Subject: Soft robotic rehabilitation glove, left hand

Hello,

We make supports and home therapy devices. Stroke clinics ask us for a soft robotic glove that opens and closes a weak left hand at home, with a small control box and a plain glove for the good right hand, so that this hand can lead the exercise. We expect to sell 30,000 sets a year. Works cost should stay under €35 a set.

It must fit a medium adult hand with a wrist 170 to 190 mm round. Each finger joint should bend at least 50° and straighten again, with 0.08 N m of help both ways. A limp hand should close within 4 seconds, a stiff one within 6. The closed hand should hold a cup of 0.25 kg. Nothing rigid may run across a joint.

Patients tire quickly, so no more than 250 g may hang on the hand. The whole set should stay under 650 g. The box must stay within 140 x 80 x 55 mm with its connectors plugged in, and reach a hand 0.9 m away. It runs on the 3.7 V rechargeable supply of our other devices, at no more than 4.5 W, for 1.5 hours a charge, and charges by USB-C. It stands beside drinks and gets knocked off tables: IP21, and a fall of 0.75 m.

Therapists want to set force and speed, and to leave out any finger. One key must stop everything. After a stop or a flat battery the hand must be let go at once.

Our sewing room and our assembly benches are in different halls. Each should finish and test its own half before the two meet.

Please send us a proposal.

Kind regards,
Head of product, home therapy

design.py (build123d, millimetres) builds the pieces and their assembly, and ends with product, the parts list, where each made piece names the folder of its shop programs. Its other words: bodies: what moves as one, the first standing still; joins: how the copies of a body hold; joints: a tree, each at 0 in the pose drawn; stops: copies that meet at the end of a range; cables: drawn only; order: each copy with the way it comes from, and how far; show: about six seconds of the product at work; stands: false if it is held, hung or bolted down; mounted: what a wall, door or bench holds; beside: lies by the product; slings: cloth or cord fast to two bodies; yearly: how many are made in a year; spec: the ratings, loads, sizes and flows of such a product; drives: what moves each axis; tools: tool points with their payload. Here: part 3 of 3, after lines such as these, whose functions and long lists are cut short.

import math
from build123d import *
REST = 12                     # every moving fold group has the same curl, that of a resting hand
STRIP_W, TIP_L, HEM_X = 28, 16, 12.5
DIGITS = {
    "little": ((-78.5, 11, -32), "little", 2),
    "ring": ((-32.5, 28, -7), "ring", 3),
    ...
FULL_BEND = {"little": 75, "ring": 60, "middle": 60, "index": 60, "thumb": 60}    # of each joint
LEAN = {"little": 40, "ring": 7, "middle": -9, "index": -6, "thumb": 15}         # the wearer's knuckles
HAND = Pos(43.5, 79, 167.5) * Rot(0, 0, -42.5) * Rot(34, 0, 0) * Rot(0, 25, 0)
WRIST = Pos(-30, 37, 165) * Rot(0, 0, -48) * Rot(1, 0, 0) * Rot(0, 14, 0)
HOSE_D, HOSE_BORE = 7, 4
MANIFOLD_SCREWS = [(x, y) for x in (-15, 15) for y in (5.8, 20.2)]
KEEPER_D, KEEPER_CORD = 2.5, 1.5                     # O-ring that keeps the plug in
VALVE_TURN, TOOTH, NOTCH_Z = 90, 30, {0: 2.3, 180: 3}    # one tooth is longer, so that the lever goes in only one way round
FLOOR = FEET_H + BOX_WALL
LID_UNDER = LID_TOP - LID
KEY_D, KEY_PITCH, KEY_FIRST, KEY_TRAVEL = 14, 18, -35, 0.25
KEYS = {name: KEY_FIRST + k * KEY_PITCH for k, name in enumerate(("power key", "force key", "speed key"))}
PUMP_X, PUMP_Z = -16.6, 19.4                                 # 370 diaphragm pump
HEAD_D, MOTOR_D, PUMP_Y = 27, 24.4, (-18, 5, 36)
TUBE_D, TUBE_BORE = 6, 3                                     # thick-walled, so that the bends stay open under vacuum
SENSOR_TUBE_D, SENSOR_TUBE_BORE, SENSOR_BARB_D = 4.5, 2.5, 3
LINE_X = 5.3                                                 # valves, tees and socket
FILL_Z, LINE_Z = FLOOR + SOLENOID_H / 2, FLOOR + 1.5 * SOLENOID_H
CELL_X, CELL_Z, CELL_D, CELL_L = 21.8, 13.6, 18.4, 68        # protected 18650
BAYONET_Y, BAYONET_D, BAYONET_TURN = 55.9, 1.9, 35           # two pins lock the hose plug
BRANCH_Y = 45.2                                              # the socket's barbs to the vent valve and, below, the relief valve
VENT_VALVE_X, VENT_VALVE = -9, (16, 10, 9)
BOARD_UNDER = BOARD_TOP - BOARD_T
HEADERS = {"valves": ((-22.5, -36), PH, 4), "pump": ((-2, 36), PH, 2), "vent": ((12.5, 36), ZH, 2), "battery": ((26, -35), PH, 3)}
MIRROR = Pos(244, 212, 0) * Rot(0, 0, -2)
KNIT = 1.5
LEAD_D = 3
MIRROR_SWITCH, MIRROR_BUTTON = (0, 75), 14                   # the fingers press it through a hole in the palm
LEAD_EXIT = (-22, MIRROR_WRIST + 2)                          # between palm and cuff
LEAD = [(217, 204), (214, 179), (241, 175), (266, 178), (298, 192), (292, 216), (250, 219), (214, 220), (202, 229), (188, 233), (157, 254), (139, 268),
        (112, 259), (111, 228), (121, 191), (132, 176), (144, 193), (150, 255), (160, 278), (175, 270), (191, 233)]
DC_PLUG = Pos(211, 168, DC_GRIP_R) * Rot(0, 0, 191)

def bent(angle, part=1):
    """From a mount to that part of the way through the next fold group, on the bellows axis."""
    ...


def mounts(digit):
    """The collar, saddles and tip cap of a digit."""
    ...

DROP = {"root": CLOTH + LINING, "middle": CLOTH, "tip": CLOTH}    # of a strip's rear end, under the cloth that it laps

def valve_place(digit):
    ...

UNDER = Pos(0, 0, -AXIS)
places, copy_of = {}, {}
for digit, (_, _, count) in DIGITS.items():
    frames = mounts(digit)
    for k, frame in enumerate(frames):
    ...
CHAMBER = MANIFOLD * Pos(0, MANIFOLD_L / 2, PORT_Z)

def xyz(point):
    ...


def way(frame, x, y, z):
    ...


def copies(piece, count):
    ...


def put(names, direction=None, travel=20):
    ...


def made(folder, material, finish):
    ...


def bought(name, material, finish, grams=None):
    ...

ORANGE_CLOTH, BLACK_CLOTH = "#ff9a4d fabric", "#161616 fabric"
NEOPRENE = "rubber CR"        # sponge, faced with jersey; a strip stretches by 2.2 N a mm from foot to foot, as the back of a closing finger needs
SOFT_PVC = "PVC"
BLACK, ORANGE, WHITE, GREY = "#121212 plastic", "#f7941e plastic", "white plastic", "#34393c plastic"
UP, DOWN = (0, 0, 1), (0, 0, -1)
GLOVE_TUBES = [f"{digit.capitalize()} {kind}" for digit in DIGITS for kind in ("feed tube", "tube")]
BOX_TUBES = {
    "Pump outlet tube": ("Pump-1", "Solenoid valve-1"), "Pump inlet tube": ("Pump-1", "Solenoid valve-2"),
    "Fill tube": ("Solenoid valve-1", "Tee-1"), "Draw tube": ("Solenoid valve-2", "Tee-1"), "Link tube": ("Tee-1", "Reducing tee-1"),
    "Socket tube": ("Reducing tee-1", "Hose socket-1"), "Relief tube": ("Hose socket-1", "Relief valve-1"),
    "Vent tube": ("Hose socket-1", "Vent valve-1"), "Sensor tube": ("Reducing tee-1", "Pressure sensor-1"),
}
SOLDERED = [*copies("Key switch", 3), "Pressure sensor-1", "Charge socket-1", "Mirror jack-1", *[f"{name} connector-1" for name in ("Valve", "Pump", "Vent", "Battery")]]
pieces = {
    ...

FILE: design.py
    "Middle strip": made("middle_strip", NEOPRENE, ORANGE_CLOTH),
    "Tip strip": made("tip_strip", NEOPRENE, ORANGE_CLOTH),
    **{f"{kind.capitalize()} hem": bought("polyester sewing thread, stretch stitch", "fabric", "#d9782a fabric") for kind in DROP},
    "Finger loop": made("finger_loop", "fabric", ORANGE_CLOTH),
    "Finger pocket": made("finger_pocket", "fabric", ORANGE_CLOTH),
    "End foot": made("end_foot", "acetal (POM)", BLACK),
    "Saddle foot": made("saddle_foot", "acetal (POM)", BLACK),
    "Union foot": made("union_foot", "acetal (POM)", BLACK),
    "Collar": made("collar", "ABS", BLACK),
    "Saddle": made("saddle", "ABS", BLACK),
    "Union": made("union", "ABS", BLACK),
    "Tip cap": made("tip_cap", "ABS", BLACK),
    "Knuckle bellows": {**made("knuckle_bellows", SOFT_PVC, BLACK), "flexible": True},
    "Finger bellows": {**made("finger_bellows", SOFT_PVC, BLACK), "flexible": True},
    "Manifold base": made("manifold_base", "ABS", ORANGE),
    "Manifold cover": made("manifold_cover", "ABS", "#ffa928 plastic"),
    "Air chamber": made("air_chamber", "ABS", WHITE),
    "Chamber plug": made("chamber_plug", "ABS", WHITE),
    "Valve body": made("valve_body", "acetal (POM)", WHITE),
    "Valve seal": made("valve_seal", "silicone", "white rubber"),
    "Valve lever": made("valve_lever", "acetal (POM)", WHITE),
    "Valve O-ring": {"bought": f"ORING {KEEPER_D}x{KEEPER_CORD}"},
    **{name: {**bought("silicone tube 7 x 4", "silicone", "black rubber"), "tube": HOSE_D} for name in (*GLOVE_TUBES, "Air hose")},
    "Hose plug": made("hose_plug", "acetal (POM)", BLACK),
    "O-ring": {"bought": "ORING 4.5x1.5"},
    "Hose socket": made("hose_socket", "acetal (POM)", BLACK),
    "Tub": made("tub", "ABS", ORANGE),
    "Lid": made("lid", "ABS", ORANGE),
    "Key panel": {**made("key_panel", "PC", GREY), "flexible": True},
    "Foot": {"bought": "FOOT 10x1.5"},
    "Pump": bought("370 diaphragm air pump 3.7 V 2.6 W, +100 / -55 kPa, 3 L/min, with suppression capacitor", "steel", "zinc steel", 62),
    "Pump sleeve": made("pump_sleeve", "rubber EPDM", "black rubber"),
    "Solenoid valve": bought("3/2 miniature solenoid air valve 3.7 V 0.7 W", "steel", "zinc steel", 16),
    "Battery": bought("18650 lithium-ion battery 3.7 V 2.6 Ah with protection board and thermistor", "steel", "blue plastic", 48),
    "Battery pad": made("battery_pad", "foam", "black rubber"),
    "Retainer": made("retainer", "ABS", BLACK),
    "Tee": bought("barbed tee for 3 mm bore", "PP", WHITE),
    "Reducing tee": bought("barbed tee for 3 mm bore, with a branch for 2.5 mm", "PP", WHITE),
    "Relief valve": bought("air relief valve 80 kPa, 3 mm barb", "acetal (POM)", WHITE, 1),
    "Vent valve": bought("2/2 miniature solenoid air valve, normally open, 3.7 V 0.4 W", "steel", "zinc steel", 5),
    **{name: {**bought("silicone tube 6 x 3, 60 Shore A", "silicone", "#e4e4dc rubber"), "tube": TUBE_D} for name in BOX_TUBES if name != "Sensor tube"},
    "Sensor tube": {**bought("silicone tube 4.5 x 2.5, 60 Shore A", "silicone", "#e4e4dc rubber"), "tube": SENSOR_TUBE_D},
    "Control board": made("control_board", "FR4", "green plastic"),
    "Key switch": bought("tactile switch 6 x 6 x 7.3", "PA6", BLACK),
    "Switch plunger": bought("tactile switch 6 x 6 x 7.3", "PA6", BLACK),
    "Pressure sensor": bought("pressure sensor XGZP6899D, -100 to +100 kPa", "PA6", BLACK, 1),
    "Charge socket": bought("USB-C socket, 6 pins", "stainless steel 304", "stainless steel", 1),
    "Mirror jack": bought("barrel jack 5.5 x 2.1 for circuit boards", "PA6", BLACK, 1.5),
    "Valve connector": bought("JST PH header and plug, 4 ways", "PA6", WHITE),
    "Pump connector": bought("JST PH header and plug, 2 ways", "PA6", WHITE),
    "Vent connector": bought("JST ZH header and plug, 2 ways", "PA6", WHITE),
    "Battery connector": bought("JST PH header and plug, 3 ways", "PA6", WHITE),
    **{name: {"bought": "TAPPING 2.9x9.5"} for name in ("Case screw", "Retainer screw", "Socket screw")},
    **{name: {"bought": "TAPPING 2.2x6.5"} for name in ("Board screw", "Manifold screw")},
    "Mirror glove palm": made("mirror_palm", "fabric", BLACK_CLOTH),
    "Mirror glove back": made("mirror_back", "fabric", BLACK_CLOTH),
    "Mirror glove cuff": made("mirror_cuff", "fabric", BLACK_CLOTH),
    "Mirror switch": bought("sealed membrane push switch 22 mm, with lead", "PVC", BLACK, 3),
    "Mirror plug": bought("moulded angled barrel plug 5.5 x 2.1", "PVC", BLACK),
    "Mirror plug barrel": bought("moulded angled barrel plug 5.5 x 2.1", "brass C260", "chrome"),
}

bodies, joints, stops, slings, drives, tools, flows = {"frame": []}, [], [], [], [], [], []
sewing, tacking, pocketing, snapping, feed_steps, valve_steps, tube_steps = [], [], [], [], [], [], []
# "press" on a tube, sleeve, seal or O-ring is rubber stretched over its barb or squeezed in its seat
# "glue" is adhesive tape on key panel, feet and battery pad, and a bead of silicone under the cell and the solenoid valves
joins = [
    ["Cuff hook tape-1", "Cuff-1", "sew"], ["Back panel-1", "Cuff-1", "sew"], ["Knuckle panel-1", "Back panel-1", "sew"],
    ["Knuckle seam-1", "Knuckle panel-1", "sew"], ["Knuckle seam-1", "Back panel-1", "sew"], *[["Palm strap-1", copy_of[digit, "stay"], "sew"] for digit in ("little", "index")],
    ["Web hem-1", "Knuckle panel-1", "sew"], ["Cuff binding-1", "Cuff-1", "sew"], ["Strap-1", "Cuff-1", "sew"], ["Strap pad-1", "Strap-1", "sew"], ["Strap seam-1", "Strap pad-1", "sew"], ["Strap hook tape-1", "Strap-1", "sew"],
    ["Manifold base-1", "Cuff-1", "glue"], *[[plug, "Air chamber-1", "weld"] for plug in copies("Chamber plug", 2)],
    ["Air hose-1", "Air chamber-1", "press"], ["Air hose-1", "Hose plug-1", "press"], ["O-ring-1", "Hose plug-1", "press"], ["O-ring-1", "Hose socket-1", "press"],
    ["Hose plug-1", "Hose socket-1", "snap"], ["Vent valve-1", "Tub-1", "glue"], ["Battery-1", "Tub-1", "glue"],
    ["Key panel-1", "Lid-1", "glue"], *[[foot, "Tub-1", "glue"] for foot in copies("Foot", 4)],
    ["Pump sleeve-1", "Pump-1", "press"], ["Battery pad-1", "Retainer-1", "glue"], ["Solenoid valve-1", "Solenoid valve-2", "glue"],
    *[[f"{tube}-1", end, "press"] for tube, ends in BOX_TUBES.items() for end in ends],
    *[[part, "Control board-1", "solder"] for part in SOLDERED],
    ["Mirror glove back-1", "Mirror glove palm-1", "sew"], ["Mirror glove cuff-1", "Mirror glove back-1", "sew"], ["Mirror switch-1", "Mirror glove palm-1", "sew"],
]

# A bellows of 145 mm2 pushes with 10 N at the working 70 kPa, 22 mm above the finger's joint. At 60 degrees its folds, drawn out 6.9 mm a group and strained 10%,
# leave 7.5 N of that, and the cloth pulls back with 6.2 N, 9 mm above the joint: 0.11 N m. At 75 degrees the little finger has 0.06 left.
# The vacuum of 55 kPa opens the hand with 7.5 N or more, 13 mm above the cloth's middle: 0.097 N m. Folds and lands stand a vacuum of 70 kPa.
# On a finger that won't bend, six groups and their cloth grow by 24 mm; the pocket is 49 long, and stays on.
RATED, PEAK, SPEED, BAR = 0.095, 0.11, 20, 0.7
SEWN_TO = {"thumb": ("Back panel-1", "Back panel-1")}
FIST, PINCH = {"little": 56, "ring": 43, "middle": 49, "index": 47, "thumb": 38}, {"index": 52, "thumb": 31}    # of each joint
OPEN, CLOSED, PINCHED = {}, {}, {}

for n, (digit, (_, _, count)) in enumerate(DIGITS.items()):
    frames, last, rest = mounts(digit), 2 + 2 * count, 2 * REST
    mount, feet = [[copy_of[digit, kind, k] for k in range(last + 1)] for kind in ("mount", "foot")]
    stay, pocket, valve, lever = [copy_of[digit, kind] for kind in ("stay", "pocket", "valve", "lever")]
    root, panel = SEWN_TO.get(digit, ("Back panel-1", "Knuckle panel-1"))
    joins += [[feet[0], root, "sew"], [feet[1], panel, "sew"], [feet[2], panel, "sew"], *[[stay, cloth, "sew"] for cloth in sorted({root, panel})],
              *[[clip, foot, "snap"] for clip, foot in zip(mount, feet)]]
    sewing.append(put(stay, way(frames[2], 0, 0, -1), 5))
    air_steps, clip_steps, cloth, air, body = [put(mount[0])], [], stay, 0, "frame"
    for j in range(1, count + 1):
        k, name = 2 * j, f"{digit} {j}"
        bellows, strip = copy_of[digit, "bellows", j], copy_of[digit, "strip", j]
        hems, hinge = [copy_of[digit, "hem", j, side] for side in ((1, -1) if j < count else (0,))], frames[k] * bent(REST, 0.5) * UNDER
        bodies[body].append(bellows)
        bodies[name] = [*mount[k + 1:k + 3], *feet[k + 1:k + 3], strip, *hems]
        joins += [[bellows, mount[air], "glue"], [bellows, mount[k + 2], "glue"], *[[saddle, bellows, "snap"] for saddle in mount[air + 1:k + 2]],
                  *[[strip, other, "sew"] for other in (*feet[k + 1:k + 3], cloth, *hems)]]
        joints.append({"name": name, "type": "hinge", "on": body, "moves": name, "at": xyz(hinge.position), "axis": way(hinge * Rot(0, LEAN[digit], 0), -1, 0, 0),
                       "range": [-rest, FULL_BEND[digit] - rest], "flexes": bellows})
        slings.append([strip, body, name])
        drives.append({"joint": name, "by": [bellows, strip], "rated": RATED, "peak": PEAK, "speed": SPEED})
        air_steps += [put(bellows, way(frames[air], 0, 1, 0), 8), put(mount[k + 2], way(frames[k + 2], 0, 1, 0), 8)]
        clip_steps += [put(mount[at], way(frames[at], 0, 0, 1), 22) for at in range(air + 1, k + 2)]
        sewing.append(put(strip, way(frames[k], 0, 1, -0.3), 20))
        pocketing.append(put(hems, way(hinge, 0, 0, 1), 10))
        if 1 < j < count:
            loop = copy_of[digit, "loop"]
            bodies[name].append(loop)
            joins.append([loop, strip, "sew"])
            pocketing.append(put(loop, way(frames[k], 0, 0, -1), 8))
        OPEN[name], CLOSED[name] = -rest, FIST[digit] - rest
        if digit in PINCH:
            PINCHED[name] = PINCH[digit] - rest
        behind, cloth, air, before, body = cloth, strip, k + 2, body, name
    bodies[body].append(pocket)
    joins += [[pocket, cloth, "sew"], [pocket, behind, "sew"]]
    slings.append([pocket, before, body])
    tacking += [put(foot, way(frame, 0, 0, 1), 8) for foot, frame in zip(feet, frames)]
    pocketing.append(put(pocket, way(frames[last], 0, 0, -1), 8))
    snapping += [{"group": f"{digit} actuator", "steps": [*air_steps, *clip_steps]}, put(f"@{digit} actuator", way(frames[count + 1], 0, 0, 1), 30)]
    tools.append({"on": mount[last], "at": xyz((frames[last] * UNDER * Pos(0, TIP_L / 2)).position), "payload_kg": 0.05})

    at, name, seal, keeper = WRIST * valve_place(digit), f"{digit} valve", copy_of[digit, "seal"], copy_of[digit, "keeper"]
    feed, tube = f"{GLOVE_TUBES[2 * n]}-1", f"{GLOVE_TUBES[2 * n + 1]}-1"
    bodies[name] = [lever, keeper]
    joins += [[seal, valve, "press"], [keeper, lever, "press"], [feed, "Air chamber-1", "press"], [feed, valve, "press"], [tube, valve, "press"], [tube, mount[0], "press"]]
    joints.append({"name": name, "type": "hinge", "on": "frame", "moves": name, "at": xyz(at.position), "axis": way(at, 0, 0, 1), "range": [0, VALVE_TURN], "holds_by": [seal, lever]})
    stops += [{"joint": name, "at": end, "between": [lever, valve]} for end in (0, VALVE_TURN)]
    valve_steps += [{"group": name, "steps": [put(valve), put(seal, way(at, 0, 0, 1), 8), put(lever, way(at, 0, 0, 1), 15), put(keeper, way(at, 0, 0, -1), 6)]},
                    put(f"@{name}", way(at, 0, 1, 0), 10)]
    feed_steps.append({"put": [feed], "in_place": "threaded"})
    tube_steps.append({"put": [tube], "in_place": "threaded"})
    flows.append({"of": "air", "bar": BAR, "in": xyz(CHAMBER.position), "out": xyz(frames[last].position), "open": {name: 0}, "shut": {name: VALVE_TURN}, "bore": 1.8})

for n, (name, y) in enumerate(KEYS.items(), 1):
    bodies[name] = [f"Switch plunger-{n}"]
    joints.append({"name": name, "type": "slide", "on": "frame", "moves": name, "at": [0, y, LID_UNDER], "axis": list(DOWN), "range": [0, KEY_TRAVEL],
                   "holds_by": [f"Key switch-{n}", f"Switch plunger-{n}"]})
    stops.append({"joint": name, "at": KEY_TRAVEL, "between": [f"Switch plunger-{n}", f"Key switch-{n}"]})

WRIST_UP, WRIST_DOWN = way(WRIST, 0, 0, 1), way(WRIST, 0, 0, -1)
# "threaded" tubes are bent into place and pushed on their barbs; the "tied" strap is sewn on at its left end and laid over
# The short tubes of the air line go on at the bench; the upper solenoid valve then slides back under the retainer's arm, into the draw tube.
# The sensor tube and the four connectors are plugged in while the lid stands upright at the right wall, just before it is seated
# The glove is built on its hose: all six tubes are on the chamber before the manifold is closed, and the sewn glove comes last.
AIR_LINE = [put("Hose socket-1"), put("Socket tube-1", (0, -1, 0)), put("Reducing tee-1", (0, -1, 0)), put("Link tube-1", (0, -1, 0)), put("Tee-1", (0, -1, 0)),
            put("Relief tube-1", DOWN), put("Relief valve-1", DOWN)]
order = [
    put("Tub-1"),
    {"group": "pump", "steps": [put("Pump-1"), put("Pump sleeve-1", (0, 1, 0), 35)]}, put("@pump", UP, 50),
    put("Solenoid valve-1", UP, 50), put("Battery-1", UP, 50),
    {"group": "retainer", "steps": [put("Retainer-1"), put("Battery pad-1", DOWN, 15)]}, put("@retainer", UP, 40),
    put(copies("Retainer screw", 2), UP, 45), put("Vent valve-1", UP, 50),
    {"group": "air line", "steps": AIR_LINE}, {"put": ["@air line"], "path": [[0, -7.3, 0], [0, 0, 45]]}, put("Socket screw-1", UP, 30),
    put("Draw tube-1", (0, -1, 0), 8), {"put": ["Solenoid valve-2"], "path": [[0, -10.7, 0], [0, 0, 30]]},
    *[{"put": [f"{tube} tube-1"], "in_place": "threaded"} for tube in ("Pump outlet", "Pump inlet", "Fill", "Vent")],
    {"group": "board", "steps": [put("Control board-1"), put(SOLDERED[3:], DOWN), *[put([f"Key switch-{n}", f"Switch plunger-{n}"], UP) for n in (1, 2, 3)]]},
    {"group": "lid", "steps": [put("Lid-1"), put("@board", DOWN, 25), put(copies("Board screw", 4), DOWN), put("Key panel-1", UP)]},
    put("@lid", UP, 30), {"put": ["Sensor tube-1"], "in_place": "threaded"},
    put(copies("Case screw", 4), DOWN, 45), put(copies("Foot", 4), DOWN),
    {"group": "hose plug", "steps": [put("Hose plug-1"), put("O-ring-1", (0, -1, 0), 10)]},
    {**put("@hose plug", (0, 1, 0)), "turn": {"at": [LINE_X, BAYONET_Y, LINE_Z], "axis": [0, 1, 0], "angle": -BAYONET_TURN}},
    {"put": ["Air hose-1"], "in_place": "threaded"},
    {"group": "chamber", "steps": [put("Air chamber-1"), put("Chamber plug-1", way(WRIST, 1, 0, 0)), put("Chamber plug-2", way(WRIST, -1, 0, 0))]},
    put("@chamber", way(WRIST, 0, 1, 0), 12), *feed_steps,
    put("Manifold base-1", WRIST_DOWN), put("Manifold cover-1", WRIST_UP), put(copies("Manifold screw", len(MANIFOLD_SCREWS)), WRIST_DOWN), *valve_steps,
    {"group": "glove", "steps": [
        put("Back panel-1"), put("Knuckle panel-1", way(HAND, 0.2, 1, 0.5), 60), put(["Knuckle seam-1", "Web hem-1"], way(HAND, 0.3, 0, 1)), *sewing,
        put("Palm strap-1", way(HAND, 0, 0, -1), 20), *tacking, *pocketing, put("Cuff-1", way(WRIST, 0, -1, -0.3), 60), put("Cuff hook tape-1", way(WRIST, 0, -1, 0), 35),
        {"put": ["Cuff binding-1"], "in_place": "threaded"}, *snapping]},
    put("@glove", way(WRIST, 0, 0.3, -1), 30), *tube_steps,
    {"group": "strap", "steps": [put("Strap-1"), put("Strap pad-1", WRIST_UP), put("Strap seam-1", WRIST_UP), put("Strap hook tape-1", way(WRIST, -1, 0, 1))]},
    {"put": ["@strap"], "in_place": "tied"},
    {"group": "mirror glove", "steps": [put("Mirror glove palm-1"), put("Mirror switch-1", UP), put("Mirror glove back-1", UP, 30), put("Mirror glove cuff-1", way(MIRROR, 0, -1, 0))]},
    put("@mirror glove", UP, 30), put(["Mirror plug-1", "Mirror plug barrel-1"], UP),
]

# Supply rails
#   VBUS   5 V, 0.5 A from the USB-C socket, only to the TP4056 charger.
#   VBAT   3.7 V, 1.3 A from the protected 18650 battery, by three wires (plus, minus, thermistor) to the battery connector.
#   VDRIVE 3.7 V, 1.2 A from VBAT through a high-side pair of AO3401A, for the pump and the three valves.
#   +3V0   3 V, 25 mA from an MCP1700, for the ATtiny1614, the stop latch, the keys, the pressure sensor and five LEDs on a TCA9534.
# Pump (0.7 A): low-side AO3400A with PWM, two wires to the pump connector. Fill and draw valve (0.2 A each): an AO3400A each, four wires to the valve connector.
# Vent valve (0.1 A): straight on VDRIVE, two wires to the vent connector. It is open without power, so a stop, a flat cell or a blown fuse lets pressure and vacuum go.
# The power key is the stop button: it clears a 74LVC1G175 latch that switches VDRIVE off, whatever the controller does. Only a new start sets the latch.
# The pressure sensor sits on the board (I2C) and sets the force; the mirror glove's switch comes in by its lead and the barrel jack.
# A 10k resistor lies ahead of the jack's clamp, so that a 24 V adapter in it by mistake drives 2 mA and does no harm.
# The LEDs show the level that a key has set, before the stroke, and the charge.
# The mirror glove's lead is caught in the seam of its cuff, which relieves the switch.
# The leads are 130 (fill), 125 (draw), 105 (pump), 100 (vent) and 55 (battery) long: 1.4 times or more what each needs with the lid upright at the right wall.
WIRE_D, WIRE_PITCH = 1, 1.2


def leads(colours, starts, leaves, via, header, shift=0):
    """Wires side by side, through a service loop, up into a plug; shifted by so many ways from its middle."""
    (x, y), (pitch, *_, mated), _ = HEADERS[header]
    plug = Vector(x + pitch * shift, y, BOARD_UNDER - mated)
    line, apart, across = [Vector(starts[0]), *map(Vector, via), plug], Vector(1, 0, 0), []
    for before, after in reversed(list(zip(line, line[2:]))):
        ahead = (after - before).normalized()
        apart = (apart - ahead * apart.dot(ahead)).normalized()
        across.insert(0, apart * WIRE_PITCH)
    for k, (colour, start) in enumerate(zip(colours, sorted(starts, key=lambda p: apart.dot(Vector(p))))):
        side = k - (len(colours) - 1) / 2
        yield {"d": WIRE_D, "finish": f"{colour} plastic",
               "through": [["frame", xyz(start), list(leaves)], *[["frame", xyz(p + step * side)] for p, step in zip(line[1:], across)],
                           ["frame", xyz(plug + Vector(pitch * side, 0)), list(UP)]]}


lead_start, lead_end = MIRROR * Pos(MIRROR_SWITCH[0], MIRROR_SWITCH[1] - 11, KNIT + LEAD_D / 2 + 0.5), DC_PLUG
cables = [
    *leads(("black", "red"), [(PUMP_X + x, PUMP_Y[2] + 1.8, PUMP_Z + 0.8) for x in (-8, 8)], (0, 0.2, 1),
           [(-16.5, 39.5, 30), (-16, 41, 32), (-1.5, 49.5, 35.5), (10.5, 49, 34.5), (12, 43.5, 35.5), (9, 40.5, 35.5), (-4, 41, 33.5), (-10, 41, 22), (-4, 40.5, 17.5),
            (0, 37.5, 21)], "pump"),
    *leads(("black", "red"), [(VENT_VALVE_X + 5.5, BRANCH_Y + 2.2 + y, FLOOR + VENT_VALVE[2]) for y in (0, WIRE_PITCH)], UP,
           [(-4, 49.5, 24), (-9.5, 49, 30.5), (-13.5, 49, 38.5), (-12, 48.5, 41), (1.5, 48.5, 41), (13.5, 46.5, 40.5), (19, 40.5, 35.5), (21.5, 36, 23.5), (15, 36, 21),
            (11.5, 36.5, 24.5)], "vent"),
    *leads(("black", "red"), [(LINE_X - 6, -25.6 + y, FILL_Z + 1) for y in (0, WIRE_PITCH)], (-1, 0, 0),
           [(-8.5, -23.5, 16.5), (-6, -24, 29), (-5, -30.5, 32.5), (-3.5, -44, 35.5), (6.5, -48.5, 32), (2.5, -50.5, 15), (-2.5, -48, 8.5), (-8, -35.5, 8), (-22.5, -37, 11),
            (-23, -38, 20)], "valves", 1),
    *leads(("black", "red"), [(LINE_X - 6, -22 + y, LINE_Z - 1) for y in (0, WIRE_PITCH)], (-1, 0, 0),
           [(-9, -20, 24.5), (-14, -22.5, 32), (-11, -34, 34), (-8.5, -44.5, 35.5), (-12.5, -49, 31.5), (-9.5, -48.5, 15.5), (-11.5, -46.5, 8.5), (-15, -35, 6), (-28, -30.5, 7.5),
            (-27, -37.5, 21)], "valves", -1),
    *leads(("yellow", "black", "red"), [(CELL_X - 2.5 + k * WIRE_PITCH, -31, CELL_Z + 8.9) for k in range(3)], (0, 1, 0.6),
           [(20.5, -24, 24.6), (20.7, -15, 24.6), (22, -11.5, 24.4), (25, -10, 24.2), (28.3, -11.3, 23.8), (29.5, -15, 23.4), (29.3, -24.5, 22.6), (28, -33, 23.2)], "battery"),
    {"d": LEAD_D, "finish": "black rubber", "through": [["frame", xyz(lead_start.position), way(lead_start, 0, -1, 0)],
                                                        ["frame", xyz((MIRROR * Pos(*LEAD_EXIT, KNIT + LEAD_D / 2)).position)],
                                                        *[["frame", [x, y, LEAD_D / 2]] for x, y in LEAD],
                                                        ["frame", xyz(lead_end.position), way(lead_end, 0, 1, 0)]]},
]

product = {
    "name": "Soft robotic rehabilitation glove with pump box",
    "yearly": 30000,
    "pieces": pieces,
    "bodies": bodies,
    "joins": joins,
    "joints": joints,
    "stops": stops,
    "slings": slings,
    "drives": drives,
    "tools": tools,
    "cables": cables,
    "order": order,
    "show": [
        {"move": {"power key": KEY_TRAVEL}, "seconds": 0.2},
        {"move": {"power key": 0, **CLOSED}, "seconds": 2},
        {"move": OPEN, "seconds": 3},
        {"move": {f"{digit} valve": VALVE_TURN for digit in ("little", "ring", "middle")}, "seconds": 0.4},
        {"move": PINCHED, "seconds": 2.5},
    ],
    "spec": {"grams": 490, "volts": 3.7, "watts": 4.5, "run_hours": 1.5, "ip": 21, "flows": flows},
    "stands": False,
    "mounted": ["Cuff-1"],
    "beside": ["Mirror glove palm-1", "Mirror glove back-1", "Mirror glove cuff-1", "Mirror switch-1", "Mirror plug-1", "Mirror plug barrel-1"],
}
